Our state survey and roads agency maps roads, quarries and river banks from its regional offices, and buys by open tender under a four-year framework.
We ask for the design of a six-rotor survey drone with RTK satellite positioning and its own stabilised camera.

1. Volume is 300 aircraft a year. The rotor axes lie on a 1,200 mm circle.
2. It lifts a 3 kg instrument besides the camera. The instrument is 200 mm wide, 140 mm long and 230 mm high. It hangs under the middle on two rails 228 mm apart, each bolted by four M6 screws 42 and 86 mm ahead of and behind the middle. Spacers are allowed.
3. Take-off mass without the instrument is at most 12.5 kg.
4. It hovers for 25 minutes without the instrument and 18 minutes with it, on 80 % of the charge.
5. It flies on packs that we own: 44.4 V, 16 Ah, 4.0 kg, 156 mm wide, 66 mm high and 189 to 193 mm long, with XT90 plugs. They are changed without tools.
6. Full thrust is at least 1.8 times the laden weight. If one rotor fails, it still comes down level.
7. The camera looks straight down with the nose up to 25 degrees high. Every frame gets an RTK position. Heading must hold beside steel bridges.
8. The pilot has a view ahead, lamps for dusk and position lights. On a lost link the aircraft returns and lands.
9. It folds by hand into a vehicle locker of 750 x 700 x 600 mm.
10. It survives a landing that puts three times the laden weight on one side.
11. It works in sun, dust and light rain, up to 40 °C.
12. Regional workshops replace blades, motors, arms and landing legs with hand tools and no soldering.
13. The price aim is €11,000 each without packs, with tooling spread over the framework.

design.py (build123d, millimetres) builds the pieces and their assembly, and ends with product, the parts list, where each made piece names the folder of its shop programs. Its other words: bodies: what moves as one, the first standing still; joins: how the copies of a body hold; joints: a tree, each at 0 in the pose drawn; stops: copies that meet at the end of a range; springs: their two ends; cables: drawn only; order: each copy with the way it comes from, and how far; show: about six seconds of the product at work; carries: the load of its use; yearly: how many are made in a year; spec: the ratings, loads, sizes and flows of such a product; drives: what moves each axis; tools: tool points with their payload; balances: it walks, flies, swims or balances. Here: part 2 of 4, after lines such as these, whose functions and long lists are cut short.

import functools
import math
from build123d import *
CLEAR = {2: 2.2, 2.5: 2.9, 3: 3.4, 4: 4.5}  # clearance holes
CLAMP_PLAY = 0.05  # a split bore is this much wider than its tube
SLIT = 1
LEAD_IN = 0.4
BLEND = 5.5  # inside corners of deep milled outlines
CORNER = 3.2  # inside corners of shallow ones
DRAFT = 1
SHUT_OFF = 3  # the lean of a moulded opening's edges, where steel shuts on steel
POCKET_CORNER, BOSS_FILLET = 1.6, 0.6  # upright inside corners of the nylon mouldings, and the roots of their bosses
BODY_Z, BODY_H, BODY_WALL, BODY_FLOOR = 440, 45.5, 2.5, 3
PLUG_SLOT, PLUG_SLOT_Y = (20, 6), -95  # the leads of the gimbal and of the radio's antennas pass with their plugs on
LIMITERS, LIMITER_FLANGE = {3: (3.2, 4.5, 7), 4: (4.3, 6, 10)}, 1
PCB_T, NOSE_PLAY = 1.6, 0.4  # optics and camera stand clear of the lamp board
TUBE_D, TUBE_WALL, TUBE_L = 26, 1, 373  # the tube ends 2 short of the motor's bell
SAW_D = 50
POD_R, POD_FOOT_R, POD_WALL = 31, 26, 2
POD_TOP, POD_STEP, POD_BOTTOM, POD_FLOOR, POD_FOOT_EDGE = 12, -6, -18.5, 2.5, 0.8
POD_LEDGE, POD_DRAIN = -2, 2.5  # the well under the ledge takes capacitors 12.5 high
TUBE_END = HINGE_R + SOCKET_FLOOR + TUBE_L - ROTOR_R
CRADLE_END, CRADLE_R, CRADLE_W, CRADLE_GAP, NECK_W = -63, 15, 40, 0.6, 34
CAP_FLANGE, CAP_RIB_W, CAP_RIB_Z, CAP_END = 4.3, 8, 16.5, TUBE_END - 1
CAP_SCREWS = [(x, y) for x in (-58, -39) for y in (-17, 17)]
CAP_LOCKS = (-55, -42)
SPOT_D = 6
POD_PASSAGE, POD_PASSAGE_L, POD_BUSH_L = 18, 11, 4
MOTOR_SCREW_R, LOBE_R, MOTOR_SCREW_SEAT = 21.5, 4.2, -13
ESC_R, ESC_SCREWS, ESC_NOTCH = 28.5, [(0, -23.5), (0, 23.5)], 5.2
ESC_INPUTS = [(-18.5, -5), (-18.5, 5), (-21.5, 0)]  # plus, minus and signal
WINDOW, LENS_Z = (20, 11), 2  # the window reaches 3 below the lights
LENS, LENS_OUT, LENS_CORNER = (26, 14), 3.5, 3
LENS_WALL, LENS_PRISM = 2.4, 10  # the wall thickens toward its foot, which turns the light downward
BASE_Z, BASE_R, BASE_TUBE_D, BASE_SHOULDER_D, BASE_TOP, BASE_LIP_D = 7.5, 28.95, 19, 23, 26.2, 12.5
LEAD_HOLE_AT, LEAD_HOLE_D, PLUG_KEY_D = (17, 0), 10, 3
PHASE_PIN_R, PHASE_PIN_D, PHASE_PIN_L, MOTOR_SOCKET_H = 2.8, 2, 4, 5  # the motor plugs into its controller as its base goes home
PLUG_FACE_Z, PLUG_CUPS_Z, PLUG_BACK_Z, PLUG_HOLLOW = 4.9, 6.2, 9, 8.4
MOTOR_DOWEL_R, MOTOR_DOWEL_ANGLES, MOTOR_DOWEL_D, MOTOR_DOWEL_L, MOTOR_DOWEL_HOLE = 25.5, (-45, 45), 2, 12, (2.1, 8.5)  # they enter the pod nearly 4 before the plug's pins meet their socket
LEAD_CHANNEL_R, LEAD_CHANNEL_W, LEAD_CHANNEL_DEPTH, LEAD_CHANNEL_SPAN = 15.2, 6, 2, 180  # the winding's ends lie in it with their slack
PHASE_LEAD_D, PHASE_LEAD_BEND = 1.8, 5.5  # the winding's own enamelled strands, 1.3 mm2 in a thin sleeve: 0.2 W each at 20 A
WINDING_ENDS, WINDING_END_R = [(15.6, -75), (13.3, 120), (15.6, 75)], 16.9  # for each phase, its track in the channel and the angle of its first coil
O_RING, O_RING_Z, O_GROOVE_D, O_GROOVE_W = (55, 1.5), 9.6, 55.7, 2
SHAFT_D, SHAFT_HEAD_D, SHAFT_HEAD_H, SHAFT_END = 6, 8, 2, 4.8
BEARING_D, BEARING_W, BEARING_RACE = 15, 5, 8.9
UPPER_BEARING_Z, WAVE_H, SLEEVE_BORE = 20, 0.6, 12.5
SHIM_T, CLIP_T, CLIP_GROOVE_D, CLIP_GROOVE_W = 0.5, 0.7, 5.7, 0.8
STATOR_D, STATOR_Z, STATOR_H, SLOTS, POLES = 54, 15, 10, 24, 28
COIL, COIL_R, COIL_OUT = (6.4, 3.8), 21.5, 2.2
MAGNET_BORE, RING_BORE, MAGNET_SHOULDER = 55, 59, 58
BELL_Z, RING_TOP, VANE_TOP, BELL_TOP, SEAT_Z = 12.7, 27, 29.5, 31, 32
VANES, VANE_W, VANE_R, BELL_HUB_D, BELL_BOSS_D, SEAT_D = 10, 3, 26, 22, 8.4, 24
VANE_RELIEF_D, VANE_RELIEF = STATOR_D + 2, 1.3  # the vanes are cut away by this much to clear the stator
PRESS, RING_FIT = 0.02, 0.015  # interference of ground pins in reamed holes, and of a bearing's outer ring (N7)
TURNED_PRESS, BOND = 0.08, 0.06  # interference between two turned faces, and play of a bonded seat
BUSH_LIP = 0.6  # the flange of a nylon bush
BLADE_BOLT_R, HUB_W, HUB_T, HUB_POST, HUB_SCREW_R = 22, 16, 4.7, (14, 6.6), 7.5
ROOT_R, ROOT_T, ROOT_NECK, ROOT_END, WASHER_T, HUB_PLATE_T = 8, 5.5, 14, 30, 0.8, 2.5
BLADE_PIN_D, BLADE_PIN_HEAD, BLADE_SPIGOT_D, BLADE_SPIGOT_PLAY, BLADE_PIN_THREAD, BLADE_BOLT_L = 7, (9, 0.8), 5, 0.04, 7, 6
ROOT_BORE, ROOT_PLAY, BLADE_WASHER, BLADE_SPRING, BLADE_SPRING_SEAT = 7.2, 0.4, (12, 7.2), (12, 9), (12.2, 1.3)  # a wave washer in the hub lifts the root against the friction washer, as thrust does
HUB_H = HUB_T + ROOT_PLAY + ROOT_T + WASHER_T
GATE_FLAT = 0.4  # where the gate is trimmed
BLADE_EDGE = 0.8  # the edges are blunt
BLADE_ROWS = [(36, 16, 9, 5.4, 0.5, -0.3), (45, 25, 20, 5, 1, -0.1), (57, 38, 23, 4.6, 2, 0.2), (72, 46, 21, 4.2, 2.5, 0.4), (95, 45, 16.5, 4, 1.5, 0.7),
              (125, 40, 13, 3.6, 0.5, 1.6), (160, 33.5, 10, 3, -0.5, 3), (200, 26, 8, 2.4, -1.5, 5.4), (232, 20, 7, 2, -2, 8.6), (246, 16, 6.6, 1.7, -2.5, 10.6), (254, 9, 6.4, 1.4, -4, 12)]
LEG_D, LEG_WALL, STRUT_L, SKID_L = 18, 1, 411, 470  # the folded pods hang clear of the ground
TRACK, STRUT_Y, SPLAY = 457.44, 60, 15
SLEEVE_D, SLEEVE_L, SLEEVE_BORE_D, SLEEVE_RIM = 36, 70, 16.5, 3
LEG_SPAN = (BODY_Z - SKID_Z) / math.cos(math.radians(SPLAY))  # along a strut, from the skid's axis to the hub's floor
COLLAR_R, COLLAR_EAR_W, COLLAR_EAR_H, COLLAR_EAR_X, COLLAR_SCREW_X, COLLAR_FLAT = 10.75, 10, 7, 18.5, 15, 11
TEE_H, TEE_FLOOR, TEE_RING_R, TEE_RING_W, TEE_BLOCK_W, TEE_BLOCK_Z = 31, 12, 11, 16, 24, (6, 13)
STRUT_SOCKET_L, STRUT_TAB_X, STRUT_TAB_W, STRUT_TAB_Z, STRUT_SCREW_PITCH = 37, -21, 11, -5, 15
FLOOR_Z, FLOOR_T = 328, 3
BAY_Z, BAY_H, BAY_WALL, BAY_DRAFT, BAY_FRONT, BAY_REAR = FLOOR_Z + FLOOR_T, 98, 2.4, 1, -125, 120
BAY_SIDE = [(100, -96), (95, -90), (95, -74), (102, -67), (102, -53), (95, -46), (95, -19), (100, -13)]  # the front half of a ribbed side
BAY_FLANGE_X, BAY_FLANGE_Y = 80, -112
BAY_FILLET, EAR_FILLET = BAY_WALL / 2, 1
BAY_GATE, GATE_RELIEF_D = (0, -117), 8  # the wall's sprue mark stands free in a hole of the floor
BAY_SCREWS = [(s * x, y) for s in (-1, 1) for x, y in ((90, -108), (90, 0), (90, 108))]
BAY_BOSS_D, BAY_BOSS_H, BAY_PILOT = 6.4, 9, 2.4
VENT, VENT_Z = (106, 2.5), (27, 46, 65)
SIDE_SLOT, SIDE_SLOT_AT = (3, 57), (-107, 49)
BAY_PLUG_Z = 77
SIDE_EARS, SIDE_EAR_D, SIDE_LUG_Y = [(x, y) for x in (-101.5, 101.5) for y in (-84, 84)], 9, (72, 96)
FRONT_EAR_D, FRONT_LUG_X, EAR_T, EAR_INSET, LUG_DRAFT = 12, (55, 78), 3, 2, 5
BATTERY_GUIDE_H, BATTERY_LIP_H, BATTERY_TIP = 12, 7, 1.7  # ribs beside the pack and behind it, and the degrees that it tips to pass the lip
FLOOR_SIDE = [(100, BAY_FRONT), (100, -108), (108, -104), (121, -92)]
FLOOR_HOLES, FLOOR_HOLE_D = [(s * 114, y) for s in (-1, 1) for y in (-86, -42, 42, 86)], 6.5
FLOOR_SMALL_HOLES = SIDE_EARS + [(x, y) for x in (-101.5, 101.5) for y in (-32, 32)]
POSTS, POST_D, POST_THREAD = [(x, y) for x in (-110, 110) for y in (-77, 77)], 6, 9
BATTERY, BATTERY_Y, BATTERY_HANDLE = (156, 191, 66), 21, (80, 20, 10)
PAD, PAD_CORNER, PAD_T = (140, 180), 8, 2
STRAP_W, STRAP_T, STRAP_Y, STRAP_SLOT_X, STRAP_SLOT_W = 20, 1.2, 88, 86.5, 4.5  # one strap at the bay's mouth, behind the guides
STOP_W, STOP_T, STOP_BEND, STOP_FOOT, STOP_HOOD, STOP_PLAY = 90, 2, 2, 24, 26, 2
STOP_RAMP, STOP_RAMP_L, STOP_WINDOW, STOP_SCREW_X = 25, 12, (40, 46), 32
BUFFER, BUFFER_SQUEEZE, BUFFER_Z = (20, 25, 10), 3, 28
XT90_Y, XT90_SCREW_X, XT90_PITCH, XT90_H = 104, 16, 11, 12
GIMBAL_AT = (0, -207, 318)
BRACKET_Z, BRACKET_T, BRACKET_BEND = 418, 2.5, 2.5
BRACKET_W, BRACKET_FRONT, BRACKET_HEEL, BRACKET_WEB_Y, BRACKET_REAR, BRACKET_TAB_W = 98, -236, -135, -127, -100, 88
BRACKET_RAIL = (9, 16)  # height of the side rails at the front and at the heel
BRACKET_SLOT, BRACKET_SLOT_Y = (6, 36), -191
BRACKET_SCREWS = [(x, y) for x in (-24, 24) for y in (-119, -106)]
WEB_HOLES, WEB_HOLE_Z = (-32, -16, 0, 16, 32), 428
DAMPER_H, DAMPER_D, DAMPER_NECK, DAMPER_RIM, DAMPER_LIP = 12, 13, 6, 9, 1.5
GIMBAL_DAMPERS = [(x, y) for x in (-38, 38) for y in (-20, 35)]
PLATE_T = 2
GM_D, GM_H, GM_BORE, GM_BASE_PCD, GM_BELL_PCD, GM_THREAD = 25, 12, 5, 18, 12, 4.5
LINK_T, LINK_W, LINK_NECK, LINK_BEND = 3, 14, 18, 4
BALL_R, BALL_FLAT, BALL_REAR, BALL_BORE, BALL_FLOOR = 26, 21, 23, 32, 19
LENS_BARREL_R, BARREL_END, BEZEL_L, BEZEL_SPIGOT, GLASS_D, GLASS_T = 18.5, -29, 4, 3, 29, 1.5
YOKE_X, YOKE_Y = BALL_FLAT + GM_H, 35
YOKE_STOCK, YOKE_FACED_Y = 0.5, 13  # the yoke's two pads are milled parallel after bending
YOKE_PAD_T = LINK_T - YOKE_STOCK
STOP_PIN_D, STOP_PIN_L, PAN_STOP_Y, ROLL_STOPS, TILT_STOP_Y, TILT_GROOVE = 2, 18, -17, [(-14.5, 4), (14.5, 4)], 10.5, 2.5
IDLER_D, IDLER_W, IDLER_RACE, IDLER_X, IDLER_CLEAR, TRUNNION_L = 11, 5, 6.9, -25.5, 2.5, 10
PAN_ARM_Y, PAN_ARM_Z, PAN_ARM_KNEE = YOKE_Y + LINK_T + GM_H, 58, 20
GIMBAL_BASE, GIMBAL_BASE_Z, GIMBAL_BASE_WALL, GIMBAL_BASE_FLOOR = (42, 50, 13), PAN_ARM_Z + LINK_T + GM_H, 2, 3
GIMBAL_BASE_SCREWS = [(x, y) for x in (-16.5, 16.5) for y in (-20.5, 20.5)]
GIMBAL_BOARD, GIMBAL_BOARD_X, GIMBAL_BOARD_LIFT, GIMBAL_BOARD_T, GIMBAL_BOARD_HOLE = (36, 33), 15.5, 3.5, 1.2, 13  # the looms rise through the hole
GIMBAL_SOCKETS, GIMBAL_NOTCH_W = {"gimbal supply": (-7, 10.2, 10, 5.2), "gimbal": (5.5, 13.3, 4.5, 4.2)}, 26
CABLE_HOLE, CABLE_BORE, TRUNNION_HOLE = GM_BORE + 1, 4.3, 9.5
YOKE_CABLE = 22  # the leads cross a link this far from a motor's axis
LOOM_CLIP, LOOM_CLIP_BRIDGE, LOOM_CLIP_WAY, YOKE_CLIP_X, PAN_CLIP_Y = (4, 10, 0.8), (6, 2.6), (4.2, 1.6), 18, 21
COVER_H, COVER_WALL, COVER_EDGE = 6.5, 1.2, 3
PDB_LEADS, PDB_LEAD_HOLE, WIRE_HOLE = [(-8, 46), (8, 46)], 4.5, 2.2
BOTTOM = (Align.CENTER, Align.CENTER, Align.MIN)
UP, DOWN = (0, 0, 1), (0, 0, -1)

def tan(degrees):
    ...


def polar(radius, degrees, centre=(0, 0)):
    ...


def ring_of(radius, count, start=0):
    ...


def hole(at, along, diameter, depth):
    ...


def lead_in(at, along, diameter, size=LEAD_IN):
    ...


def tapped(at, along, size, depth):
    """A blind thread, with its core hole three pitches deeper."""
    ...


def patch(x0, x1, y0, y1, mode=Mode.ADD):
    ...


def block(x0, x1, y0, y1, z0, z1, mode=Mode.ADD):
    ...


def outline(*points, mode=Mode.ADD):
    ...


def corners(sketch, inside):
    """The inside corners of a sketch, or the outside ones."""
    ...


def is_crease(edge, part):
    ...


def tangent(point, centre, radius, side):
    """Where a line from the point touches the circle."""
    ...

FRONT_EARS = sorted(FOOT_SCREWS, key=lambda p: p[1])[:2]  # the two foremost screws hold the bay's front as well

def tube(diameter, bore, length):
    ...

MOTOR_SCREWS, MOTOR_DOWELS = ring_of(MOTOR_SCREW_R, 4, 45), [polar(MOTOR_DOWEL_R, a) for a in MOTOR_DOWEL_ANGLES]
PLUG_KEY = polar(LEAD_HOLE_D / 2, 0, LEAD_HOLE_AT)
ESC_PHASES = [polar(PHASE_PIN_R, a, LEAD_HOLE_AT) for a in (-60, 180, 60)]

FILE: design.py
def half_clamp(flange, rib=0):
    """The section of the pod's cradle or cap, lying above the split."""
    with BuildSketch() as section:
        Circle(CRADLE_R)
        patch(-CRADLE_W / 2, CRADLE_W / 2, 0, flange)
        patch(-CRADLE_W, CRADLE_W, CRADLE_GAP / 2, CRADLE_W, Mode.INTERSECT)
        fillet(corners(section, True), BLEND)
        if rib:
            patch(-CAP_RIB_W / 2, CAP_RIB_W / 2, CRADLE_R / 2, rib)
            fillet(corners(section, True), 1)
        Circle((TUBE_D + CLAMP_PLAY) / 2, mode=Mode.SUBTRACT)
    return section.sketch


def make_pod_housing():
    room = POD_R - POD_WALL
    with BuildPart() as pod:
        for radius, width, low, high in ((POD_FOOT_R, 0, POD_BOTTOM, -CRADLE_R), (POD_FOOT_R, NECK_W, -CRADLE_R, POD_STEP), (POD_R, CRADLE_W, POD_STEP, -CRADLE_GAP / 2), (POD_R, 0, -CRADLE_GAP / 2, POD_TOP)):
            with BuildSketch(Plane.XY.offset(low)) as plan:
                Circle(radius)
                if radius == POD_R:  # the shoulder that the tube stops on
                    edge = (TUBE_END, TUBE_D / 2)
                    touch = tangent(edge, (0, 0), POD_R, -1)
                    outline(edge, touch, (touch[0], -touch[1]), (edge[0], -edge[1]))
                if width:
                    patch(TUBE_END - 4, 0, -width / 2, width / 2)
                    fillet(corners(plan, True), BLEND)
                    patch(TUBE_END, POD_R, -POD_R, POD_R, Mode.INTERSECT)
            extrude(amount=high - low)
        chamfer(pod.edges().group_by(Axis.Z)[0], POD_FOOT_EDGE)
        extrude(Plane((TUBE_END, 0, 0), x_dir=(0, 1, 0), z_dir=(-1, 0, 0)) * half_clamp(-POD_STEP), amount=TUBE_END - CRADLE_END)
        for radius, low, high, bosses in ((POD_FOOT_R - POD_WALL, POD_BOTTOM + POD_FLOOR, POD_LEDGE, True), (room, POD_LEDGE, BASE_Z, False)):
            with BuildSketch(Plane.XY.offset(low)) as pocket:
                Circle(radius)
                with PolarLocations(MOTOR_SCREW_R + 10, 4, 45):
                    SlotCenterToCenter(20, 2 * LOBE_R, mode=Mode.SUBTRACT)
                if bosses:
                    with Locations(*ESC_SCREWS):
                        Circle(CORNER, mode=Mode.SUBTRACT)
                    offset(amount=-CORNER)  # in and out again, which leaves the corners round
                    offset(amount=CORNER)
                else:
                    fillet(corners(pocket, False), CORNER)
            extrude(amount=high - low, mode=Mode.SUBTRACT)
        hole((0, 0, BASE_Z), UP, 2 * room, POD_TOP)
        lead_in((0, 0, POD_TOP), DOWN, 2 * room)
        hole((TUBE_END, 0, 0), (1, 0, 0), POD_PASSAGE, POD_PASSAGE_L)
        hole((0, 0, POD_BOTTOM), UP, POD_DRAIN, POD_FLOOR)
        with BuildSketch(Plane.YZ.offset(room - 3)):
            with Locations((0, LENS_Z)):
                RectangleRounded(*WINDOW, 2.2)
        extrude(amount=2 * POD_WALL + 3, mode=Mode.SUBTRACT)
        for x, y in MOTOR_SCREWS:
            hole((x, y, POD_BOTTOM), UP, CLEAR[3], BASE_Z - POD_BOTTOM)
            hole((x, y, POD_BOTTOM), UP, SPOT_D, MOTOR_SCREW_SEAT - POD_BOTTOM)
        for x, y in MOTOR_DOWELS:
            hole((x, y, BASE_Z), DOWN, *MOTOR_DOWEL_HOLE)
            lead_in((x, y, BASE_Z), DOWN, MOTOR_DOWEL_HOLE[0])
        for x, y in ESC_SCREWS:
            tapped((x, y, POD_LEDGE), DOWN, 2, 5.5)
        for x, y in CAP_SCREWS:
            hole((x, y, 0), DOWN, 3, -POD_STEP + 2)
    return pod.part


def make_pod_cap():
    with BuildPart() as cap:
        extrude(Plane.YZ.offset(CRADLE_END) * half_clamp(CAP_FLANGE, CAP_RIB_Z), amount=CAP_END - CRADLE_END)
        for x, y in CAP_SCREWS:
            hole((x, y, 0), UP, CLEAR[3], CAP_RIB_Z)
            hole((x, y, CAP_FLANGE), UP, SPOT_D, CAP_RIB_Z)
        for x in CAP_LOCKS:
            hole((x, 0, 0), UP, 3, CAP_RIB_Z)
    return cap.part


def lens_room():
    with BuildPart() as room:
        with BuildSketch(Plane.YZ.offset(POD_R - 5)):
            RectangleRounded(WINDOW[0] - 3, WINDOW[1] - 3, 1.2)
        extrude(amount=LENS_OUT + 5, taper=2)
        inside, slope = POD_R + LENS_OUT - LENS_WALL, LENS[1] / 2 * tan(LENS_PRISM)
        Cone(inside - slope, inside + slope, LENS[1], rotation=(0, 0, 180), mode=Mode.INTERSECT)
    return room.part


def make_pod_lens():
    """Its origin is on the rotor's axis; it is drawn from its mould along x."""
    with BuildPart() as flange:
        with BuildSketch(Plane.YZ.offset(POD_R - 4)):
            RectangleRounded(*LENS, LENS_CORNER)
        extrude(amount=LENS_OUT + 5, taper=DRAFT)
        Cylinder(POD_R + LENS_OUT, 2 * LENS[1], mode=Mode.INTERSECT)
        Cylinder(POD_R + 0.1, 2 * LENS[1], mode=Mode.SUBTRACT)
    with BuildPart() as lens:
        with BuildSketch(Plane.YZ.offset(POD_R + 0.5)):
            RectangleRounded(WINDOW[0] - 0.2, WINDOW[1] - 0.2, 2.2)
        extrude(amount=-5, taper=DRAFT)
        Cylinder(POD_R - POD_WALL + 0.3, 2 * LENS[1], mode=Mode.SUBTRACT)
        add(flange.part)
        add(lens_room(), mode=Mode.SUBTRACT)
    return lens.part


def make_speed_controller():
    with BuildPart() as board:
        with BuildSketch() as plan:
            Circle(ESC_R)
            with PolarLocations(MOTOR_SCREW_R + 10, 4, 45):
                SlotCenterToCenter(20, 2 * ESC_NOTCH, mode=Mode.SUBTRACT)
            fillet(plan.vertices().filter_by(lambda v: math.hypot(v.X, v.Y) > ESC_R - 0.01 and min(abs(v.X), abs(v.Y)) > 1), CORNER)
            with Locations(*ESC_SCREWS):
                Circle(CLEAR[2] / 2, mode=Mode.SUBTRACT)
            with Locations(*ESC_INPUTS[:2], *ESC_PHASES):
                Circle(WIRE_HOLE / 2, mode=Mode.SUBTRACT)
        extrude(amount=PCB_T)
    return board.part


# ================================================================ motor; each piece but the bearing sleeve has the pod's z
def lathed(*points):
    """A solid about z from points (radius, height)."""
    with BuildPart() as part:
        with BuildSketch(Plane.XZ):
            outline(*points)
        revolve(axis=Axis.Z)
    return part.part


LIP_Z, SEAT_R = UPPER_BEARING_Z + BEARING_W, (BEARING_D - RING_FIT) / 2
BASE_INSIDE = [(BASE_LIP_D / 2, BASE_TOP), (BASE_LIP_D / 2, LIP_Z), (SEAT_R, LIP_Z), (SEAT_R, BASE_Z + LEAD_IN), (SEAT_R + LEAD_IN, BASE_Z)]
BASE_OUTSIDE = [(BASE_R - LEAD_IN, BASE_Z), (BASE_R, BASE_Z + LEAD_IN), (BASE_R, POD_TOP), (BASE_SHOULDER_D / 2, POD_TOP), (BASE_SHOULDER_D / 2, STATOR_Z),
                (BASE_TUBE_D / 2 - 0.02, STATOR_Z), (BASE_TUBE_D / 2 - 0.02, BASE_TOP - LEAD_IN), (BASE_TUBE_D / 2 - 0.02 - LEAD_IN, BASE_TOP)]


def make_motor_base():
    with BuildPart() as base:
        add(lathed(*BASE_INSIDE, *BASE_OUTSIDE))
        with BuildSketch(Plane.XY.offset(O_RING_Z)):
            Circle(BASE_R + 1)
            Circle(O_GROOVE_D / 2, mode=Mode.SUBTRACT)
        extrude(amount=O_GROOVE_W / 2, both=True, mode=Mode.SUBTRACT)
        for x, y in MOTOR_SCREWS:
            hole((x, y, BASE_Z), UP, 3, POD_TOP - BASE_Z)
        for at, diameter in ((LEAD_HOLE_AT, LEAD_HOLE_D), (PLUG_KEY, PLUG_KEY_D), *[(at, MOTOR_DOWEL_D - PRESS) for at in MOTOR_DOWELS]):
            hole((*at, BASE_Z), UP, diameter, POD_TOP - BASE_Z)
        with BuildSketch(Plane.XY.offset(POD_TOP)):
            with BuildLine(mode=Mode.PRIVATE):
                track = CenterArc((0, 0), LEAD_CHANNEL_R, -LEAD_CHANNEL_SPAN / 2, LEAD_CHANNEL_SPAN)
            SlotArc(track, LEAD_CHANNEL_W)
        extrude(amount=-LEAD_CHANNEL_DEPTH, mode=Mode.SUBTRACT)
    return base.part


def make_motor_socket():
    """Three sprung contacts, soldered through the speed controller."""
    top = POD_LEDGE + PCB_T + MOTOR_SOCKET_H
    with BuildPart() as socket:
        with Locations((*LEAD_HOLE_AT, POD_LEDGE + PCB_T)):
            Cylinder(LEAD_HOLE_D / 2, MOTOR_SOCKET_H, align=BOTTOM)
        with Locations(*[(x, y, POD_LEDGE - 1) for x, y in ESC_PHASES]):
            Cylinder(PHASE_PIN_D / 2, PCB_T + 1, align=BOTTOM)
        for x, y in ESC_PHASES:
            hole((x, y, top), DOWN, PHASE_PIN_D, PHASE_PIN_L + 0.3)
            lead_in((x, y, top), DOWN, PHASE_PIN_D)
    return socket.part


def make_motor_plug():
    """Three bullet pins, keyed and potted in the base; the winding's ends are soldered into their cups, in its hollow back."""
    with BuildPart() as plug:
        with BuildSketch(Plane.XY.offset(PLUG_FACE_Z)):
            for at, diameter in ((LEAD_HOLE_AT, LEAD_HOLE_D), (PLUG_KEY, PLUG_KEY_D)):
                with Locations(at):
                    Circle((diameter - BOND) / 2)
        extrude(amount=PLUG_BACK_Z - PLUG_FACE_Z)
        with Locations((*LEAD_HOLE_AT, BASE_Z - BUSH_LIP)):
            Cylinder(LEAD_HOLE_D / 2 + 1, BUSH_LIP, align=BOTTOM)
        hole((*LEAD_HOLE_AT, PLUG_CUPS_Z), UP, PLUG_HOLLOW, PLUG_BACK_Z)
        with Locations(*[(x, y, PLUG_FACE_Z - PHASE_PIN_L) for x, y in ESC_PHASES]):
            Cylinder(PHASE_PIN_D / 2, PHASE_PIN_L, align=BOTTOM)
        chamfer(plug.edges().group_by(Axis.Z)[0], LEAD_IN)
    return plug.part


SLEEVE_LENGTH = UPPER_BEARING_Z - BASE_Z - BEARING_W
SLEEVE_OUTSIDE = BEARING_D - 0.1


def make_bearing_sleeve():
    return tube(SLEEVE_OUTSIDE, SLEEVE_BORE, SLEEVE_LENGTH)


GROOVE_TOP = BASE_Z - SHIM_T
SHAFT_TOP = SEAT_Z + SHAFT_HEAD_H


def make_motor_shaft():
    r, head, groove = SHAFT_D / 2, SHAFT_HEAD_D / 2 - 0.02, CLIP_GROOVE_D / 2
    return lathed((0, SHAFT_END), (r - LEAD_IN, SHAFT_END), (r, SHAFT_END + LEAD_IN), (r, GROOVE_TOP - CLIP_GROOVE_W), (groove, GROOVE_TOP - CLIP_GROOVE_W), (groove, GROOVE_TOP), (r, GROOVE_TOP),
                  (r, SEAT_Z), (head, SEAT_Z), (head, SHAFT_TOP - LEAD_IN), (head - LEAD_IN, SHAFT_TOP), (0, SHAFT_TOP))


def make_flux_ring():
    r, shoulder = RING_BORE / 2, MAGNET_SHOULDER / 2
    return lathed((r, STATOR_Z), (shoulder, STATOR_Z), (shoulder, BELL_Z), (POD_R - 0.3, BELL_Z), (POD_R, BELL_Z + 0.3), (POD_R, RING_TOP), (r + 0.3, RING_TOP), (r, RING_TOP - 0.3))


SPIGOT_R = (RING_BORE - BOND) / 2
BELL_UNDERSIDE = [(SPIGOT_R - 0.3, LIP_Z), (SPIGOT_R, LIP_Z + 0.3), (SPIGOT_R, RING_TOP), (POD_R, RING_TOP)]
BELL_TOPSIDE = [(POD_R, BELL_TOP - 0.5), (POD_R - 0.5, BELL_TOP), (SEAT_D / 2 + 1, BELL_TOP), (SEAT_D / 2, SEAT_Z)]


def make_bell_cap():
    """Its vanes are the feet that it stands on in the flux ring, and the motor's fan."""
    with BuildPart() as cap:
        add(lathed((0, LIP_Z), *BELL_UNDERSIDE, *BELL_TOPSIDE, (0, SEAT_Z)))
        with BuildSketch(Plane.XY.offset(LIP_Z)):
            Circle(POD_R + 1)
            Circle(BELL_HUB_D / 2, mode=Mode.SUBTRACT)
            with PolarLocations(VANE_R + 5, VANES, 180 / VANES):
                SlotOverall(10, VANE_W, mode=Mode.SUBTRACT)
        extrude(amount=VANE_TOP - LIP_Z, mode=Mode.SUBTRACT)
        with BuildSketch(Plane.XY.offset(LIP_Z)):
            Circle(BELL_HUB_D / 2 + 1)
            Circle(BELL_BOSS_D / 2, mode=Mode.SUBTRACT)
        extrude(amount=RING_TOP - LIP_Z, mode=Mode.SUBTRACT)
        hole((0, 0, LIP_Z), UP, BELL_HUB_D, WAVE_H)  # room for the wave washer
        with BuildSketch(Plane.XY.offset(LIP_Z)):
            Circle(VANE_RELIEF_D / 2)
            Circle(BELL_HUB_D / 2, mode=Mode.SUBTRACT)
        extrude(amount=VANE_RELIEF, mode=Mode.SUBTRACT)
        hole((0, 0, LIP_Z), UP, SHAFT_D - PRESS, SEAT_Z)
        lead_in((0, 0, SEAT_Z), DOWN, SHAFT_D - PRESS)
        for s in (-1, 1):
            hole((0, s * HUB_SCREW_R, RING_TOP), UP, 3, SEAT_Z)
    return cap.part


def make_stator():
    with BuildPart() as stator:
        with BuildSketch(Plane.XY.offset(STATOR_Z)):
            Circle(STATOR_D / 2)
            Circle(BASE_TUBE_D / 2, mode=Mode.SUBTRACT)
            with PolarLocations(STATOR_D / 2 - 4, SLOTS, 180 / SLOTS):
                Rectangle(9, 0.9, mode=Mode.SUBTRACT)
        extrude(amount=STATOR_H)
        with BuildSketch(Plane.XY.offset(STATOR_Z - COIL_OUT)):  # the coils
            with PolarLocations(COIL_R, SLOTS):
                Rectangle(*COIL)
        extrude(amount=STATOR_H + 2 * COIL_OUT)
        with BuildSketch(Plane.XY.offset(STATOR_Z - COIL_OUT)):  # the winding's three ends, laced under the core
            with Locations(*[Rot(0, 0, angle) for _, angle in WINDING_ENDS]):
                patch(WINDING_END_R - PHASE_LEAD_D, COIL_R, -COIL[1] / 2, COIL[1] / 2)
        extrude(amount=COIL_OUT)
    return stator.part


def make_magnet_set():
    with BuildPart() as magnets:
        with BuildSketch(Plane.XY.offset(STATOR_Z)):
            Circle(RING_BORE / 2 - 0.03)
            Circle(MAGNET_BORE / 2, mode=Mode.SUBTRACT)
            with PolarLocations(MAGNET_BORE / 2, POLES):
                Rectangle(3, 1, mode=Mode.SUBTRACT)
        extrude(amount=STATOR_H)
        chamfer(magnets.edges().group_by(Axis.Z)[0].sort_by(SortBy.LENGTH)[-1], 0.3)
    return magnets.part


# ================================================================ propeller
def hub_plan():
    with BuildSketch() as plan:
        SlotCenterToCenter(2 * BLADE_BOLT_R, HUB_W, rotation=90)
    return plan.sketch


def make_propeller_hub():
    """Its two posts carry the plate, and stop the folded blades."""
    with BuildPart() as hub:
        extrude(hub_plan(), amount=HUB_T)
        with BuildSketch():
            with Locations((0, -HUB_SCREW_R), (0, HUB_SCREW_R)):
                SlotOverall(*HUB_POST)
        extrude(amount=HUB_H)
        hole((0, 0, 0), UP, SHAFT_HEAD_D, HUB_T)
        lead_in((0, 0, 0), UP, SHAFT_HEAD_D)
        for s in (-1, 1):
            hole((0, s * HUB_SCREW_R, 0), UP, CLEAR[3], HUB_H)
            hole((0, s * BLADE_BOLT_R, 0), UP, BLADE_PIN_D - PRESS, HUB_T)
            lead_in((0, s * BLADE_BOLT_R, 0), UP, BLADE_PIN_D - PRESS)
            hole((0, s * BLADE_BOLT_R, HUB_T), DOWN, *BLADE_SPRING_SEAT)
    return hub.part


def make_hub_plate():
    with BuildPart() as plate:
        extrude(hub_plan(), amount=HUB_PLATE_T)
        for s in (-1, 1):
            hole((0, s * HUB_SCREW_R, 0), UP, CLEAR[3], HUB_PLATE_T)
            hole((0, s * BLADE_BOLT_R, 0), UP, BLADE_SPIGOT_D, HUB_PLATE_T)
    return plate.part


BLADE_PIN_TOP, BLADE_SPIGOT_R = HUB_H + HUB_PLATE_T - 0.2, (BLADE_SPIGOT_D - BLADE_SPIGOT_PLAY) / 2
BLADE_PIN_OUTSIDE = [(BLADE_SPIGOT_R - 0.3, BLADE_PIN_TOP), (BLADE_SPIGOT_R, BLADE_PIN_TOP - 0.3), (BLADE_SPIGOT_R, HUB_H), (BLADE_PIN_D / 2 - 0.2, HUB_H), (BLADE_PIN_D / 2, HUB_H - 0.3),
                     (BLADE_PIN_D / 2, 0), (BLADE_PIN_HEAD[0] / 2, 0), (BLADE_PIN_HEAD[0] / 2, -BLADE_PIN_HEAD[1])]


def make_blade_pin():
    """Pressed up through the hub to its head. The bolt draws the plate down on its shoulder, which sets the blade's room."""
    with BuildPart() as pin:
        add(lathed((0, BLADE_PIN_TOP), *BLADE_PIN_OUTSIDE, (0, -BLADE_PIN_HEAD[1])))
        tapped((0, 0, BLADE_PIN_TOP), DOWN, 3, BLADE_PIN_THREAD)
    return pin.part


def blade_sections(hand):
    """For each station, the points of the upper and of the lower face from the leading edge back. The origin is the blade's bolt."""
    steps = [0, 0.03, 0.1, 0.22, 0.38, 0.56, 0.74, 0.88, 1]
    sections = [[[Vector(ROOT_END - BLADE_BOLT_R, hand * ROOT_NECK * (0.5 - u), side * ROOT_T / 2) for u in steps] for side in (1, -1)]]
    for radius, chord, pitch, thickness, lead, rise in BLADE_ROWS:
        width, drop = polar(chord, pitch)

        def point(u, side):
            full = 2.6 * math.sqrt(u + 0.01) * (1 - u) - 0.26 * (1 - u) ** 6
            camber = 0.12 * chord * u * (1 - u)
            return Vector(radius - BLADE_BOLT_R, hand * (lead + width * (0.5 - u)), rise + drop * (0.5 - u) + camber + side * (BLADE_EDGE + (thickness - BLADE_EDGE) * full) / 2)

        sections.append([[point(u, side) for u in steps] for side in (1, -1)])
    return sections


@functools.cache
def blade(hand):
    def wire(upper, lower):
        spans = list(range(len(upper)))
        return Wire([Edge.make_spline(upper, parameters=spans), Edge.make_line(upper[-1], lower[-1]), Edge.make_spline(lower[::-1], parameters=spans), Edge.make_line(lower[0], upper[0])])

    neck = (ROOT_END - BLADE_BOLT_R, ROOT_NECK / 2)
    with BuildPart() as part:
        with BuildSketch():
            Circle(ROOT_R - 0.01)
            touch = tangent(neck, (0, 0), ROOT_R - 0.01, 1)
            outline(neck, touch, (touch[0], -touch[1]), (neck[0], -neck[1]))
            patch(-ROOT_R, GATE_FLAT - ROOT_R, -ROOT_R, ROOT_R, Mode.SUBTRACT)
        extrude(amount=ROOT_T / 2, both=True)
        add(Solid.make_loft([wire(*s) for s in blade_sections(hand)]))
        hole((0, 0, -ROOT_T), UP, ROOT_BORE, 2 * ROOT_T)
    return part.part


def make_blade_ccw():
    return blade(1)


def make_blade_cw():
    with BuildPart() as part:
        add(mirror(blade(1), about=Plane.XZ, mode=Mode.PRIVATE))
    return part.part


# ================================================================ landing gear; z runs up the strut, x points outward
def collar(top, bottom, ear):
    """A round collar for a strut, with a pair of ears between the heights in ear."""
    with BuildPart() as side:
        with BuildSketch(Plane.XZ) as view:
            patch(-2 * COLLAR_R, COLLAR_FLAT, bottom, top)
            patch(0, COLLAR_EAR_X, *ear)
            fillet(corners(view, True), CORNER)
            fillet([v for v in view.vertices() if v.X > COLLAR_EAR_X - 0.01], 2)
        extrude(amount=2 * COLLAR_R, both=True)
    with BuildPart() as part:
        with BuildSketch(Plane.XY.offset(bottom)) as plan:
            Circle(COLLAR_R)
            patch(0, COLLAR_EAR_X + 1, -COLLAR_EAR_W / 2, COLLAR_EAR_W / 2)
            fillet(corners(plan, True), CORNER)
        extrude(amount=top - bottom)
        add(side.part, mode=Mode.INTERSECT)
    return part.part


def collar_saw(mouth):
    """Middle of the slitting saw at the end of its cut."""
    return LEG_D / 2 - 4.5 + SAW_D / 2, mouth


def pinch(mouth, screw):
    x, z = collar_saw(mouth)
    hole((x, -SLIT / 2, z), (0, 1, 0), SAW_D, SLIT)
    hole((COLLAR_SCREW_X, 0, screw), (0, -1, 0), CLEAR[3], COLLAR_R)
    hole((COLLAR_SCREW_X, 0, screw), (0, 1, 0), 3, COLLAR_R)


TEE_SCREW_Z = TEE_H - COLLAR_EAR_H / 2
TEE_EAR_T = COLLAR_EAR_W / 2


def make_skid_tee():
    with BuildPart() as tee:
        with BuildSketch(Plane.XZ):
            Circle(TEE_RING_R)
            patch(-TEE_RING_R, TEE_RING_R, 0, TEE_BLOCK_Z[1])
        extrude(amount=TEE_RING_W / 2, both=True)
        block(-TEE_RING_R, TEE_RING_R, -TEE_BLOCK_W / 2, TEE_BLOCK_W / 2, *TEE_BLOCK_Z)
        add(collar(TEE_H, TEE_BLOCK_Z[1], (TEE_H - COLLAR_EAR_H, TEE_H)))
        hole((0, -TEE_BLOCK_W, 0), (0, 1, 0), LEG_D + CLAMP_PLAY, 2 * TEE_BLOCK_W)
        hole((0, 0, TEE_H), DOWN, LEG_D + CLAMP_PLAY, TEE_H - TEE_FLOOR)
        lead_in((0, 0, TEE_H), DOWN, LEG_D + CLAMP_PLAY)
        pinch(TEE_H, TEE_SCREW_Z)
    return tee.part


STRUT_SOCKET_FLOOR = TEE_FLOOR + STRUT_L - LEG_SPAN
STRUT_SOCKET_SCREW_Z = -STRUT_SOCKET_L + COLLAR_EAR_H / 2
STRUT_SEAT = Plane((0, 0, 0), x_dir=(1, 0, -tan(SPLAY)), z_dir=(tan(SPLAY), 0, 1))  # the face that bears on the hub's floor

def make_strut_socket():
    with BuildPart() as socket:
        add(collar(STRUT_TAB_Z, -STRUT_SOCKET_L, (-STRUT_SOCKET_L, -STRUT_SOCKET_L + COLLAR_EAR_H)))
        with BuildSketch(Plane.XY.offset(STRUT_TAB_Z)) as plan:
            Circle(COLLAR_R)
            with Locations((STRUT_TAB_X / 2, 0)):
                SlotOverall(-STRUT_TAB_X, STRUT_TAB_W)
            patch(0, COLLAR_EAR_X, -COLLAR_EAR_W / 2, COLLAR_EAR_W / 2)
            fillet([v for v in corners(plan, True) if v.X < 0], BLEND)
            fillet(corners(plan, True), CORNER)
            patch(COLLAR_FLAT, 2 * COLLAR_EAR_X, -COLLAR_R, COLLAR_R, Mode.SUBTRACT)
        extrude(amount=15)
        split(bisect_by=STRUT_SEAT, keep=Keep.BOTTOM)
        hole((0, 0, -STRUT_SOCKET_L), UP, LEG_D + CLAMP_PLAY, STRUT_SOCKET_L + STRUT_SOCKET_FLOOR)
        lead_in((0, 0, -STRUT_SOCKET_L), UP, LEG_D + CLAMP_PLAY)
        pinch(-STRUT_SOCKET_L, STRUT_SOCKET_SCREW_Z)
        for x in (0, -STRUT_SCREW_PITCH):
            hole(STRUT_SEAT.from_local_coords((x, 0, 0)), -STRUT_SEAT.z_dir, 4, 15.5 if x == 0 else 11)
    return socket.part


def make_strut():
    return tube(LEG_D, LEG_D - 2 * LEG_WALL, STRUT_L)


def make_skid():
    return tube(LEG_D, LEG_D - 2 * LEG_WALL, SKID_L)


def make_skid_sleeve():
    with BuildPart() as sleeve:
        Cylinder(SLEEVE_D / 2, SLEEVE_L, align=BOTTOM)
        fillet(sleeve.edges().filter_by(GeomType.CIRCLE), SLEEVE_RIM)
        hole((0, 0, 0), UP, SLEEVE_BORE_D, SLEEVE_L)
    return sleeve.part


# ================================================================ battery bay
def bay_outline(grow, rear):
    side = [(BAY_SIDE[0][0], BAY_FRONT - grow), *BAY_SIDE, *[(x, -y) for x, y in BAY_SIDE[::-1]], (BAY_SIDE[0][0], rear)]
    right = [(x + grow, y) for x, y in side]
    return right + [(-x, y) for x, y in right[::-1]]


@functools.cache
def bay_form(inset, low, high):
    """What the wall's outer face encloses, or with the wall as inset its inner face; open toward the rear."""
    with BuildPart() as form:
        for z in (low, high):
            with BuildSketch(Plane.XY.offset(z)):
                outline(*bay_outline(z * tan(BAY_DRAFT) - inset, BAY_REAR + (10 if inset else z * tan(SHUT_OFF))))
        loft(ruled=True)
        for hollow, radius in ((True, POCKET_CORNER + inset), (False, POCKET_CORNER + BAY_WALL - inset)):
            upright = form.edges().filter_by(lambda e: e.bounding_box().size.Z > 1 and e.center().Y < BAY_REAR and is_crease(e, form.part))
            fillet(upright.filter_by(lambda e: e.is_interior == hollow), radius)
    return form.part


@functools.cache
def bay_room():
    """The room in the wall, rounded where the wall stands on its flange."""
    with BuildPart() as room:
        add(bay_form(BAY_WALL, BAY_WALL, BAY_TOP + 1))
        fillet(room.edges().group_by(Axis.Z)[0], BAY_FILLET)
    return room.part


@functools.cache
def bay_slots(reach=4 * BAY_WALL):
    """The vents and the way for the gimbal's leads in the front, and the upright slot in each side."""
    with BuildPart() as front:
        with BuildSketch(Plane.XZ.offset(-BAY_FRONT - 2 * BAY_WALL)):
            with Locations(*[(0, z) for z in VENT_Z]):
                SlotOverall(*VENT)
            with Locations((0, BAY_PLUG_Z)):
                RectangleRounded(*PLUG_SLOT, 1.5)
        extrude(amount=reach)
    with BuildPart() as side:
        with BuildSketch(Plane.YZ.offset(BAY_SIDE[0][0] - 2 * BAY_WALL)):
            with Locations(SIDE_SLOT_AT):
                SlotOverall(SIDE_SLOT[1], SIDE_SLOT[0], rotation=90)
        extrude(amount=reach)
    return front.part, side.part, side.part.mirror(Plane.YZ)


BAY_TOP = BODY_Z - BAY_Z
FRONT_EAR_TOP = BAY_TOP - LIMITER_FLANGE  # these two lie under the flanges of the hub's limiters


@functools.cache
def bay_ears():
    """The flat ears on the lugs, without their holes."""
    def ear(centre, diameter, left, right):
        with Locations(centre):
            Circle(diameter / 2)
        outline(left, tangent(left, centre, diameter / 2, -1), centre, tangent(right, centre, diameter / 2, 1), right)

    recess = BAY_SIDE[1][0]
    with BuildPart() as ears:
        with BuildSketch(Plane.XY.offset(BAY_TOP - EAR_T)):
            ear(max(SIDE_EARS), SIDE_EAR_D, (recess, SIDE_LUG_Y[1] - EAR_INSET), (recess, SIDE_LUG_Y[0] + EAR_INSET))
            mirror(about=Plane.XZ)
        extrude(amount=EAR_T)
        with BuildSketch(Plane.XY.offset(FRONT_EAR_TOP - EAR_T)):
            ear(max(FRONT_EARS), FRONT_EAR_D, (FRONT_LUG_X[1] - EAR_INSET, BAY_FRONT), (FRONT_LUG_X[0] + EAR_INSET, BAY_FRONT))
        extrude(amount=EAR_T)
        mirror(about=Plane.YZ)
        add(bay_form(0, 0, BAY_TOP), mode=Mode.SUBTRACT)
    return ears.part


BATTERY_FRONT, BATTERY_REAR = BATTERY_Y - BATTERY[1] / 2, BATTERY_Y + BATTERY[1] / 2
STOP_FACE_Y, STOP_HOOD_Z = BATTERY_FRONT - BUFFER[2] + BUFFER_SQUEEZE, PAD_T + BATTERY[2] + STOP_PLAY
STOP_SCREWS = [(s * STOP_SCREW_X, STOP_FACE_Y - STOP_FOOT / 2) for s in (-1, 1)]


def strap_slots(mode):
    with Locations((-STRAP_SLOT_X, STRAP_Y), (STRAP_SLOT_X, STRAP_Y)):
        SlotCenterToCenter(STRAP_W + 1, STRAP_SLOT_W, rotation=90, mode=mode)


@functools.cache
def bay_lugs():
    """The outlines of the six lugs, drawn out through the wall and past their ears."""
    def lug(span, top):
        flare = (top - BAY_H) * tan(LUG_DRAFT)
        outline((span[0] - flare, BAY_H), (span[1] + flare, BAY_H), (span[1], top), (span[0], top))

    with BuildPart() as lugs:
        with BuildSketch(Plane.YZ.offset(BAY_FLANGE_X)):
            lug(SIDE_LUG_Y, BAY_TOP)
        extrude(amount=60)
        mirror(about=Plane.XZ)
        with BuildSketch(Plane.XZ.offset(-BAY_FLANGE_Y)):
            lug(FRONT_LUG_X, FRONT_EAR_TOP)
        extrude(amount=60)
        mirror(about=Plane.YZ)
    return lugs.part


def make_bay_wall():
    with BuildPart() as kept:  # the wall to its rim, and the lugs that stand on it
        Box(300, 300, BAY_H, align=BOTTOM)
        add(bay_lugs())
    with BuildPart() as lip:  # behind the pack
        with BuildSketch():
            patch(-120, 120, BATTERY_REAR, BATTERY_REAR + BAY_WALL)
        extrude(amount=BATTERY_LIP_H, taper=BAY_DRAFT / 2)
        fillet(lip.edges().group_by(Axis.Z)[-1].filter_by(Axis.X), 1)
        add(bay_form(BAY_WALL / 2, 0, BAY_H), mode=Mode.INTERSECT)
    with BuildPart() as bay:
        add(bay_form(0, 0, BAY_TOP))
        add(bay_room(), mode=Mode.SUBTRACT)
        add(kept.part, mode=Mode.INTERSECT)
        add(bay_ears())
        under_ears = bay.edges().filter_by_position(Axis.Z, FRONT_EAR_TOP - EAR_T - 0.01, BAY_TOP - EAR_T + 0.01).filter_by(Plane.XY)
        fillet(under_ears.filter_by(lambda e: e.is_interior), EAR_FILLET)
        for size, points in ((3, SIDE_EARS), (4, FRONT_EARS)):
            for x, y in points:
                hole((x, y, BAY_TOP), DOWN, LIMITERS[size][1], EAR_T + LIMITER_FLANGE)
        with BuildSketch(Plane.XY.offset(BAY_WALL)):  # a guide on each side of the pack
            for s in (-1, 1):
                patch(s * BAY_FLANGE_X, s * (BAY_FLANGE_X + BAY_WALL), STOP_FACE_Y, BATTERY_REAR + BAY_WALL / 2)
        extrude(amount=BATTERY_GUIDE_H - BAY_WALL, taper=BAY_DRAFT / 2)
        with Locations(*[(x, y, BAY_WALL) for x, y in BAY_SCREWS]):
            Cone(BAY_BOSS_D / 2, BAY_BOSS_D / 2 - 0.2, BAY_BOSS_H - BAY_WALL, align=BOTTOM)
        roots = bay.edges().filter_by_position(Axis.Z, BAY_WALL - 0.01, BAY_WALL + 0.01)
        fillet(roots.filter_by(Axis.Y).filter_by(lambda e: abs(abs(e.center().X) - BAY_FLANGE_X - BAY_WALL) < 0.01), BAY_FILLET)
        fillet(bay.edges().filter_by(GeomType.CIRCLE).filter_by(lambda e: abs(e.radius - BAY_BOSS_D / 2) < 0.01), BOSS_FILLET)
        with BuildSketch():
            with Locations((0, BAY_FLANGE_Y + BAY_REAR + 10)):
                RectangleRounded(2 * BAY_FLANGE_X, 2 * BAY_REAR + 20, 8)
            strap_slots(Mode.ADD)
        extrude(amount=BAY_WALL, mode=Mode.SUBTRACT)
        add(lip.part)
        for x, y in BAY_SCREWS:
            hole((x, y, 0), UP, BAY_PILOT, BAY_BOSS_H)
        add(bay_slots(), mode=Mode.SUBTRACT)
    return bay.part


def make_bay_floor():
    with BuildPart() as floor:
        with BuildSketch() as plan:
            right = FLOOR_SIDE + [(x, min(-y, BAY_REAR)) for x, y in FLOOR_SIDE[::-1]]
            outline(*right, *[(-x, y) for x, y in right[::-1]])
            fillet(plan.vertices(), CORNER)
            strap_slots(Mode.SUBTRACT)
            with Locations(*STOP_SCREWS):
                Circle(CLEAR[4] / 2, mode=Mode.SUBTRACT)
            with Locations(*FLOOR_HOLES):
                Circle(FLOOR_HOLE_D / 2, mode=Mode.SUBTRACT)
            with Locations(BAY_GATE):
                Circle(GATE_RELIEF_D / 2, mode=Mode.SUBTRACT)
            with Locations(*POSTS, *BAY_SCREWS, *FLOOR_SMALL_HOLES):
                Circle(CLEAR[3] / 2, mode=Mode.SUBTRACT)
        extrude(amount=FLOOR_T)
    return floor.part


POST_L = BODY_Z - BAY_Z


def make_bay_post():
    with BuildPart() as post:
        Cylinder(POST_D / 2, POST_L, align=BOTTOM)
        tapped((0, 0, 0), UP, 3, POST_THREAD)
        tapped((0, 0, POST_L), DOWN, 3, POST_THREAD)
    return post.part


def make_grip_pad():
    with BuildPart() as pad:
        with BuildSketch():
            RectangleRounded(*PAD, PAD_CORNER)
        extrude(amount=PAD_T)
    return pad.part


# The stop's edge view, along the middle of the sheet: foot, upright, hood and ramp.
STOP_KNEE = (STOP_FACE_Y + STOP_HOOD, STOP_HOOD_Z + STOP_T / 2)
STOP_PATH = [(STOP_FACE_Y - STOP_FOOT, STOP_T / 2), (STOP_FACE_Y - STOP_T / 2, STOP_T / 2), (STOP_FACE_Y - STOP_T / 2, STOP_KNEE[1]), STOP_KNEE, polar(STOP_RAMP_L, STOP_RAMP, STOP_KNEE)]


def make_battery_stop():
    with BuildPart() as stop:
        with BuildSketch(Plane.YZ):
            with BuildLine():
                FilletPolyline(*STOP_PATH, radius=STOP_BEND + STOP_T / 2)
            trace(line_width=STOP_T)
        extrude(amount=STOP_W / 2, both=True)
        with BuildSketch(Plane.XZ.offset(-STOP_FACE_Y)):  # the air from the vents passes to the pack
            with Locations((0, STOP_HOOD_Z / 2)):
                RectangleRounded(*STOP_WINDOW, BLEND)
        extrude(amount=STOP_T, mode=Mode.SUBTRACT)
        for x, y in STOP_SCREWS:
            hole((x, y, 0), UP, CLEAR[4], STOP_T)
    return stop.part


def make_battery_buffer():
    with BuildPart() as buffer:
        Box(*BUFFER, align=BOTTOM)
    return buffer.part


def make_battery():
    with BuildPart() as pack:
        Box(*BATTERY, align=BOTTOM)
        fillet(pack.edges().filter_by(Axis.Y), 4)
        width, reach, height = BATTERY_HANDLE
        with BuildSketch(Plane.XY.offset(BATTERY[2] / 3)):
            with Locations((0, BATTERY[1] / 2)):
                RectangleRounded(width, 2 * reach, 8)
                RectangleRounded(width - 10, 2 * reach - 10, 3, mode=Mode.SUBTRACT)
        extrude(amount=height)
    return pack.part


def make_battery_strap():
    """A loop round the pack and the floor, through two slots; it is drawn tight and shut under the floor."""
    height, foot = FLOOR_T + PAD_T + BATTERY[2], STRAP_SLOT_X - STRAP_SLOT_W / 2
    half = [(foot, 0), (foot, FLOOR_T + BAY_WALL), (BATTERY[0] / 2 - 0.3, height - 2.3), (BATTERY[0] / 2 - 2.4, height)]
    with BuildPart() as strap:
        with BuildSketch(Plane.XZ):
            inside = half + [(-x, z) for x, z in half[::-1]]
            outline(*inside)
            offset(amount=STRAP_T)
            outline(*inside, mode=Mode.SUBTRACT)
        extrude(amount=STRAP_W / 2, both=True)
    return strap.part


def make_battery_socket():
    """XT90 panel socket, lying under the hub's floor, open to the rear."""
    with BuildPart() as socket:
        block(-11.5, 11.5, -12, 12, -XT90_H, 0)
        block(-XT90_SCREW_X - 4, XT90_SCREW_X + 4, -4, 4, -6, 0)
        block(-10.2, 10.2, 2, 12, -XT90_H + 1.3, -1.3, Mode.SUBTRACT)
        for s in (-1, 1):
            hole((s * XT90_SCREW_X, 0, 0), DOWN, 3, 6)
    return socket.part


def make_battery_plug():
    with BuildPart() as plug:
        block(-10.22, 10.22, 2, 12, -XT90_H + 1.3, -1.3)
        block(-11.5, 11.5, 12, 28, -XT90_H, -0.4)
    return plug.part


# ================================================================ payload bracket and gimbal
def make_payload_bracket():
    """Bent sheet: a shelf with two rails, a web and a tab under the hub. Its origin is under the hub's centre, at the shelf's underside."""
    t, inner, outer, rise = BRACKET_T, BRACKET_BEND, BRACKET_BEND + BRACKET_T, BODY_Z - BRACKET_Z
    with BuildPart() as rails:
        with BuildSketch(Plane.YZ):
            outline((BRACKET_FRONT, 0), (BRACKET_HEEL, 0), (BRACKET_HEEL, BRACKET_RAIL[1]), (BRACKET_FRONT, BRACKET_RAIL[0]))
        extrude(amount=BRACKET_W, both=True)
    with BuildPart() as bracket:
        with BuildSketch(Plane.XZ.offset(-BRACKET_HEEL)):
            for radius, mode in ((outer, Mode.ADD), (inner, Mode.SUBTRACT)):
                with Locations((0, rise)):
                    RectangleRounded(BRACKET_W - 2 * (outer - radius), 2 * (rise - outer + radius), radius, mode=mode)
        extrude(amount=BRACKET_HEEL - BRACKET_FRONT)
        add(rails.part, mode=Mode.INTERSECT)
        with BuildSketch(Plane.YZ) as web:
            y = BRACKET_WEB_Y
            outline((BRACKET_HEEL, 0), (y, 0), (y, rise - t), (BRACKET_REAR, rise - t), (BRACKET_REAR, rise), (y - t, rise), (y - t, t), (BRACKET_HEEL, t))
            for corner, radius in (((y, 0), outer), ((y - t, t), inner), ((y, rise - t), inner), ((y - t, rise), outer)):
                fillet(web.vertices().sort_by_distance(corner)[0], radius)
        extrude(amount=BRACKET_TAB_W / 2, both=True)
        with BuildSketch():
            with Locations((0, BRACKET_SLOT_Y)):
                SlotOverall(BRACKET_SLOT[1], BRACKET_SLOT[0], rotation=90)
            with Locations(*[(x, y + GIMBAL_AT[1]) for x, y in GIMBAL_DAMPERS]):
                Circle(DAMPER_NECK / 2)
            with Locations(*BRACKET_SCREWS):
                Circle(CLEAR[3] / 2)
        extrude(amount=rise, mode=Mode.SUBTRACT)
        for x in WEB_HOLES:
            hole((x, BRACKET_WEB_Y, WEB_HOLE_Z - BRACKET_Z), (0, -1, 0), CLEAR[3], t)
    return bracket.part


def make_damper(lower_plate, upper_plate):
    """A hollow silicone ball with a neck and a lip at each end, as fitted; it stands on z = 0."""
    def end(plate):
        return [(1.5, -plate - DAMPER_LIP), (DAMPER_RIM / 2 - 1, -plate - DAMPER_LIP), (DAMPER_RIM / 2, -plate), (DAMPER_NECK / 2, -plate), (DAMPER_NECK / 2, 0), (DAMPER_RIM / 2, 0), (DAMPER_RIM / 2, 1.5)]

    with BuildPart() as damper:
        add(lathed(*end(lower_plate), *[(r, DAMPER_H - z) for r, z in end(upper_plate)[::-1]]))
        with BuildSketch(Plane.XZ):
            with BuildLine():
                ThreePointArc((DAMPER_RIM / 2, 1.5), (DAMPER_D / 2, DAMPER_H / 2), (DAMPER_RIM / 2, DAMPER_H - 1.5))
                Line((DAMPER_RIM / 2, 1.5), (DAMPER_RIM / 2, DAMPER_H - 1.5))
            make_face()
        revolve(axis=Axis.Z)
    return damper.part


def make_gimbal_plate():
    with BuildPart() as plate:
        with BuildSketch() as plan:
            for x, y in GIMBAL_DAMPERS:
                SlotCenterPoint((x / 2, y), (x, y), DAMPER_D + 1)
            patch(-GIMBAL_BASE[0] / 2 - 1, GIMBAL_BASE[0] / 2 + 1, GIMBAL_DAMPERS[0][1], GIMBAL_DAMPERS[1][1])
            fillet(corners(plan, True), BLEND)
            with Locations(*GIMBAL_DAMPERS):
                Circle(DAMPER_NECK / 2, mode=Mode.SUBTRACT)
            with Locations(*GIMBAL_BASE_SCREWS):
                Circle(CLEAR[3] / 2, mode=Mode.SUBTRACT)
        extrude(amount=PLATE_T)
    return plate.part


GM_BASE_HOLES, GM_BELL_HOLES = ring_of(GM_BASE_PCD / 2, 3, 90), ring_of(GM_BELL_PCD / 2, 3, 90)
# Each motor's fixed face, with z toward its bell.
PAN_MOTOR = Plane((0, 0, GIMBAL_BASE_Z), x_dir=(1, 0, 0), z_dir=DOWN)
ROLL_MOTOR = Plane((0, PAN_ARM_Y, 0), x_dir=(-1, 0, 0), z_dir=(0, -1, 0))
TILT_MOTOR = Plane((YOKE_X, 0, 0), x_dir=DOWN, z_dir=(-1, 0, 0))


def motor_holes(motor, bell, depth, clear=CLEAR[2]):
    """The cable's way and three screw holes in what bears on a gimbal motor's base or bell."""
    face, way = (GM_H, motor.z_dir) if bell else (0, -motor.z_dir)
    hole(motor.from_local_coords((0, 0, face)), way, CABLE_HOLE, depth)
    for x, y in GM_BELL_HOLES if bell else GM_BASE_HOLES:
        hole(motor.from_local_coords((x, y, face)), way, clear, depth)


def make_gimbal_base():
    width, length, height = GIMBAL_BASE
    floor = GIMBAL_BASE_Z + GIMBAL_BASE_FLOOR
    with BuildPart() as base:
        with BuildSketch(Plane.XY.offset(GIMBAL_BASE_Z)):
            RectangleRounded(width, length, 5)
        extrude(amount=height)
        for low, bosses in ((floor, True), (floor + GIMBAL_BOARD_LIFT, False)):
            with BuildSketch(Plane.XY.offset(low)) as pocket:
                Rectangle(width - 2 * GIMBAL_BASE_WALL, length - 2 * GIMBAL_BASE_WALL)
                with Locations(*[(x + math.copysign(3, x), y + math.copysign(3, y)) for x, y in GIMBAL_BASE_SCREWS]):
                    RectangleRounded(12, 12, 2.5, mode=Mode.SUBTRACT)
                if bosses:
                    with Locations((-GIMBAL_BOARD_X - 3.5, 0), (GIMBAL_BOARD_X + 3.5, 0)):
                        RectangleRounded(13, 7, 2, mode=Mode.SUBTRACT)
                fillet(corners(pocket, False), 2.2)
            extrude(amount=height, mode=Mode.SUBTRACT)
        block(-GIMBAL_NOTCH_W / 2, GIMBAL_NOTCH_W / 2, 0, length, floor + GIMBAL_BOARD_LIFT, GIMBAL_BASE_Z + height, Mode.SUBTRACT)
        motor_holes(PAN_MOTOR, False, GIMBAL_BASE_FLOOR)
        hole((0, PAN_STOP_Y, GIMBAL_BASE_Z), UP, STOP_PIN_D - PRESS, GIMBAL_BASE_FLOOR)
        for x, y in GIMBAL_BASE_SCREWS:
            tapped((x, y, GIMBAL_BASE_Z + height), DOWN, 3, 7)
        for s in (-1, 1):
            hole((s * GIMBAL_BOARD_X, 0, GIMBAL_BASE_Z), UP, 2, GIMBAL_BASE_FLOOR + GIMBAL_BOARD_LIFT)
    return base.part


def link_pad():
    """A round pad for a gimbal motor with a narrower arm along +x."""
    with BuildSketch() as pad:
        Circle(GM_D / 2)
        patch(0, LINK_NECK, -LINK_W / 2, LINK_W / 2)
        fillet(corners(pad, True), BLEND)
    return pad.sketch


def bent_strip(*inner):
    """The edge view of a gimbal link, from the corners of its inside face; the metal lies to the left of them."""
    points = [Vector(p) for p in inner]
    normals = [Vector(UP).cross(b - a).normalized() for a, b in zip(points, points[1:])]
    mitres = [(a + b) / (1 + a.dot(b)) for a, b in zip(normals[:1] + normals, normals + normals[-1:])]
    outer = [p + LINK_T * m for p, m in zip(points, mitres)]
    with BuildSketch() as strip:
        outline(*[(p.X, p.Y) for p in points + outer[::-1]])
        for bends, radius in ((points, LINK_BEND), (outer, LINK_BEND + LINK_T)):
            fillet([strip.vertices().sort_by_distance(p)[0] for p in bends[1:-1]], radius)
    return strip.sketch


PAN_ARM_PATH = [(0, PAN_ARM_Z), (PAN_ARM_Y - PAN_ARM_KNEE, PAN_ARM_Z), (PAN_ARM_Y, PAN_ARM_Z - PAN_ARM_KNEE), (PAN_ARM_Y, 0)]
YOKE_BENT_X, YOKE_OUT_X = YOKE_X - YOKE_STOCK, YOKE_X + YOKE_PAD_T
YOKE_PATH = [(-YOKE_BENT_X, 0), (-YOKE_BENT_X, YOKE_Y), (YOKE_BENT_X, YOKE_Y), (YOKE_BENT_X, 0)]
IDLER_FACE = Plane((-YOKE_X, 0, 0), x_dir=UP, z_dir=(1, 0, 0))  # where the idler housing sits, on a motor's holes


def make_pan_arm():
    with BuildPart() as arm:
        extrude(Plane.YZ * bent_strip(*PAN_ARM_PATH), amount=LINK_W / 2, both=True)
        extrude(Plane((0, 0, PAN_ARM_Z), x_dir=(0, 1, 0), z_dir=UP) * link_pad(), amount=LINK_T)
        extrude(Plane((0, PAN_ARM_Y, 0), x_dir=UP, z_dir=(0, 1, 0)) * link_pad(), amount=LINK_T)
        motor_holes(PAN_MOTOR, True, LINK_T)
        motor_holes(ROLL_MOTOR, False, LINK_T)
        hole((0, PAN_ARM_Y, YOKE_CABLE), (0, 1, 0), CABLE_HOLE, LINK_T)
    return arm.part


def make_roll_yoke():
    with BuildPart() as yoke:
        extrude(bent_strip(*YOKE_PATH), amount=LINK_W / 2, both=True)
        for start in (YOKE_BENT_X, -YOKE_OUT_X):
            extrude(Plane.YZ.offset(start) * link_pad(), amount=LINK_T)
        for s in (-1, 1):
            extrude(Plane((0, YOKE_Y, 0), x_dir=(s, 0, 0), z_dir=(0, 1, 0)) * link_pad(), amount=LINK_T)
        block(-YOKE_X, YOKE_X, -GM_D, YOKE_FACED_Y, -GM_D, GM_D, Mode.SUBTRACT)
        motor_holes(ROLL_MOTOR, True, LINK_T)
        motor_holes(TILT_MOTOR, False, LINK_T)
        motor_holes(IDLER_FACE, False, LINK_T, IDLER_CLEAR)
        hole(IDLER_FACE.origin, (-1, 0, 0), TRUNNION_HOLE, LINK_T)
        hole((YOKE_BENT_X, YOKE_CABLE, 0), (1, 0, 0), CABLE_HOLE, LINK_T)
        hole((-YOKE_X, TILT_STOP_Y, 0), (-1, 0, 0), IDLER_CLEAR, LINK_T)
        for x, z in ROLL_STOPS:
            hole((x, YOKE_Y, z), (0, 1, 0), STOP_PIN_D - PRESS, LINK_T)
    return yoke.part


@functools.cache
def cover_form(inset=0):
    """A link's cover as a solid, or with the wall as inset the room under it. It lies on a motor's pad and reaches along +x over the looms' way."""
    with BuildPart() as form:
        with BuildSketch() as plan:
            Circle(GM_D / 2 - inset)
            SlotCenterPoint((YOKE_CABLE / 2, 0), (YOKE_CABLE, 0), LINK_W - 2 * inset)
            fillet(corners(plan, True), BLEND + inset)
        extrude(amount=COVER_H - inset, taper=DRAFT)
        fillet(form.edges().group_by(Axis.Z)[-1], COVER_EDGE - inset)
    return form.part


def make_link_cover():
    """The three screw heads under it centre it."""
    with BuildPart() as cover:
        add(cover_form())
        add(cover_form(COVER_WALL), mode=Mode.SUBTRACT)
    return cover.part


def make_loom_clip():
    """It lies on z = 0, and the looms run along x."""
    with BuildPart() as clip:
        Box(*LOOM_CLIP, align=BOTTOM)
        Box(LOOM_CLIP[0], *LOOM_CLIP_BRIDGE, align=BOTTOM)
        Box(LOOM_CLIP[0], *LOOM_CLIP_WAY, align=BOTTOM, mode=Mode.SUBTRACT)
    return clip.part


IDLER_L, IDLER_SEAT, IDLER_SEAT_R = GM_H - 0.5, YOKE_X + IDLER_X, (IDLER_D - RING_FIT) / 2
IDLER_INSIDE = [(IDLER_SEAT_R + LEAD_IN, 0), (IDLER_SEAT_R, LEAD_IN), (IDLER_SEAT_R, IDLER_SEAT), (IDLER_D / 2 - 1, IDLER_SEAT), (IDLER_D / 2 - 1, IDLER_L)]


def make_idler_housing():
    with BuildPart() as housing:
        add(lathed(*IDLER_INSIDE, (GM_D / 2 - 0.5, IDLER_L), (GM_D / 2, IDLER_L - 0.5), (GM_D / 2, 0)))
        for x, y in GM_BASE_HOLES:
            tapped((x, y, 0), UP, 2, GM_THREAD)
        hole((0, -TILT_STOP_Y, 0), UP, STOP_PIN_D - PRESS, IDLER_L)
    return housing.part


BALL_NECK = -math.sqrt(BALL_R**2 - LENS_BARREL_R**2)  # where the lens barrel leaves the ball
BALL_REAR_R = math.sqrt(BALL_R**2 - BALL_REAR**2)
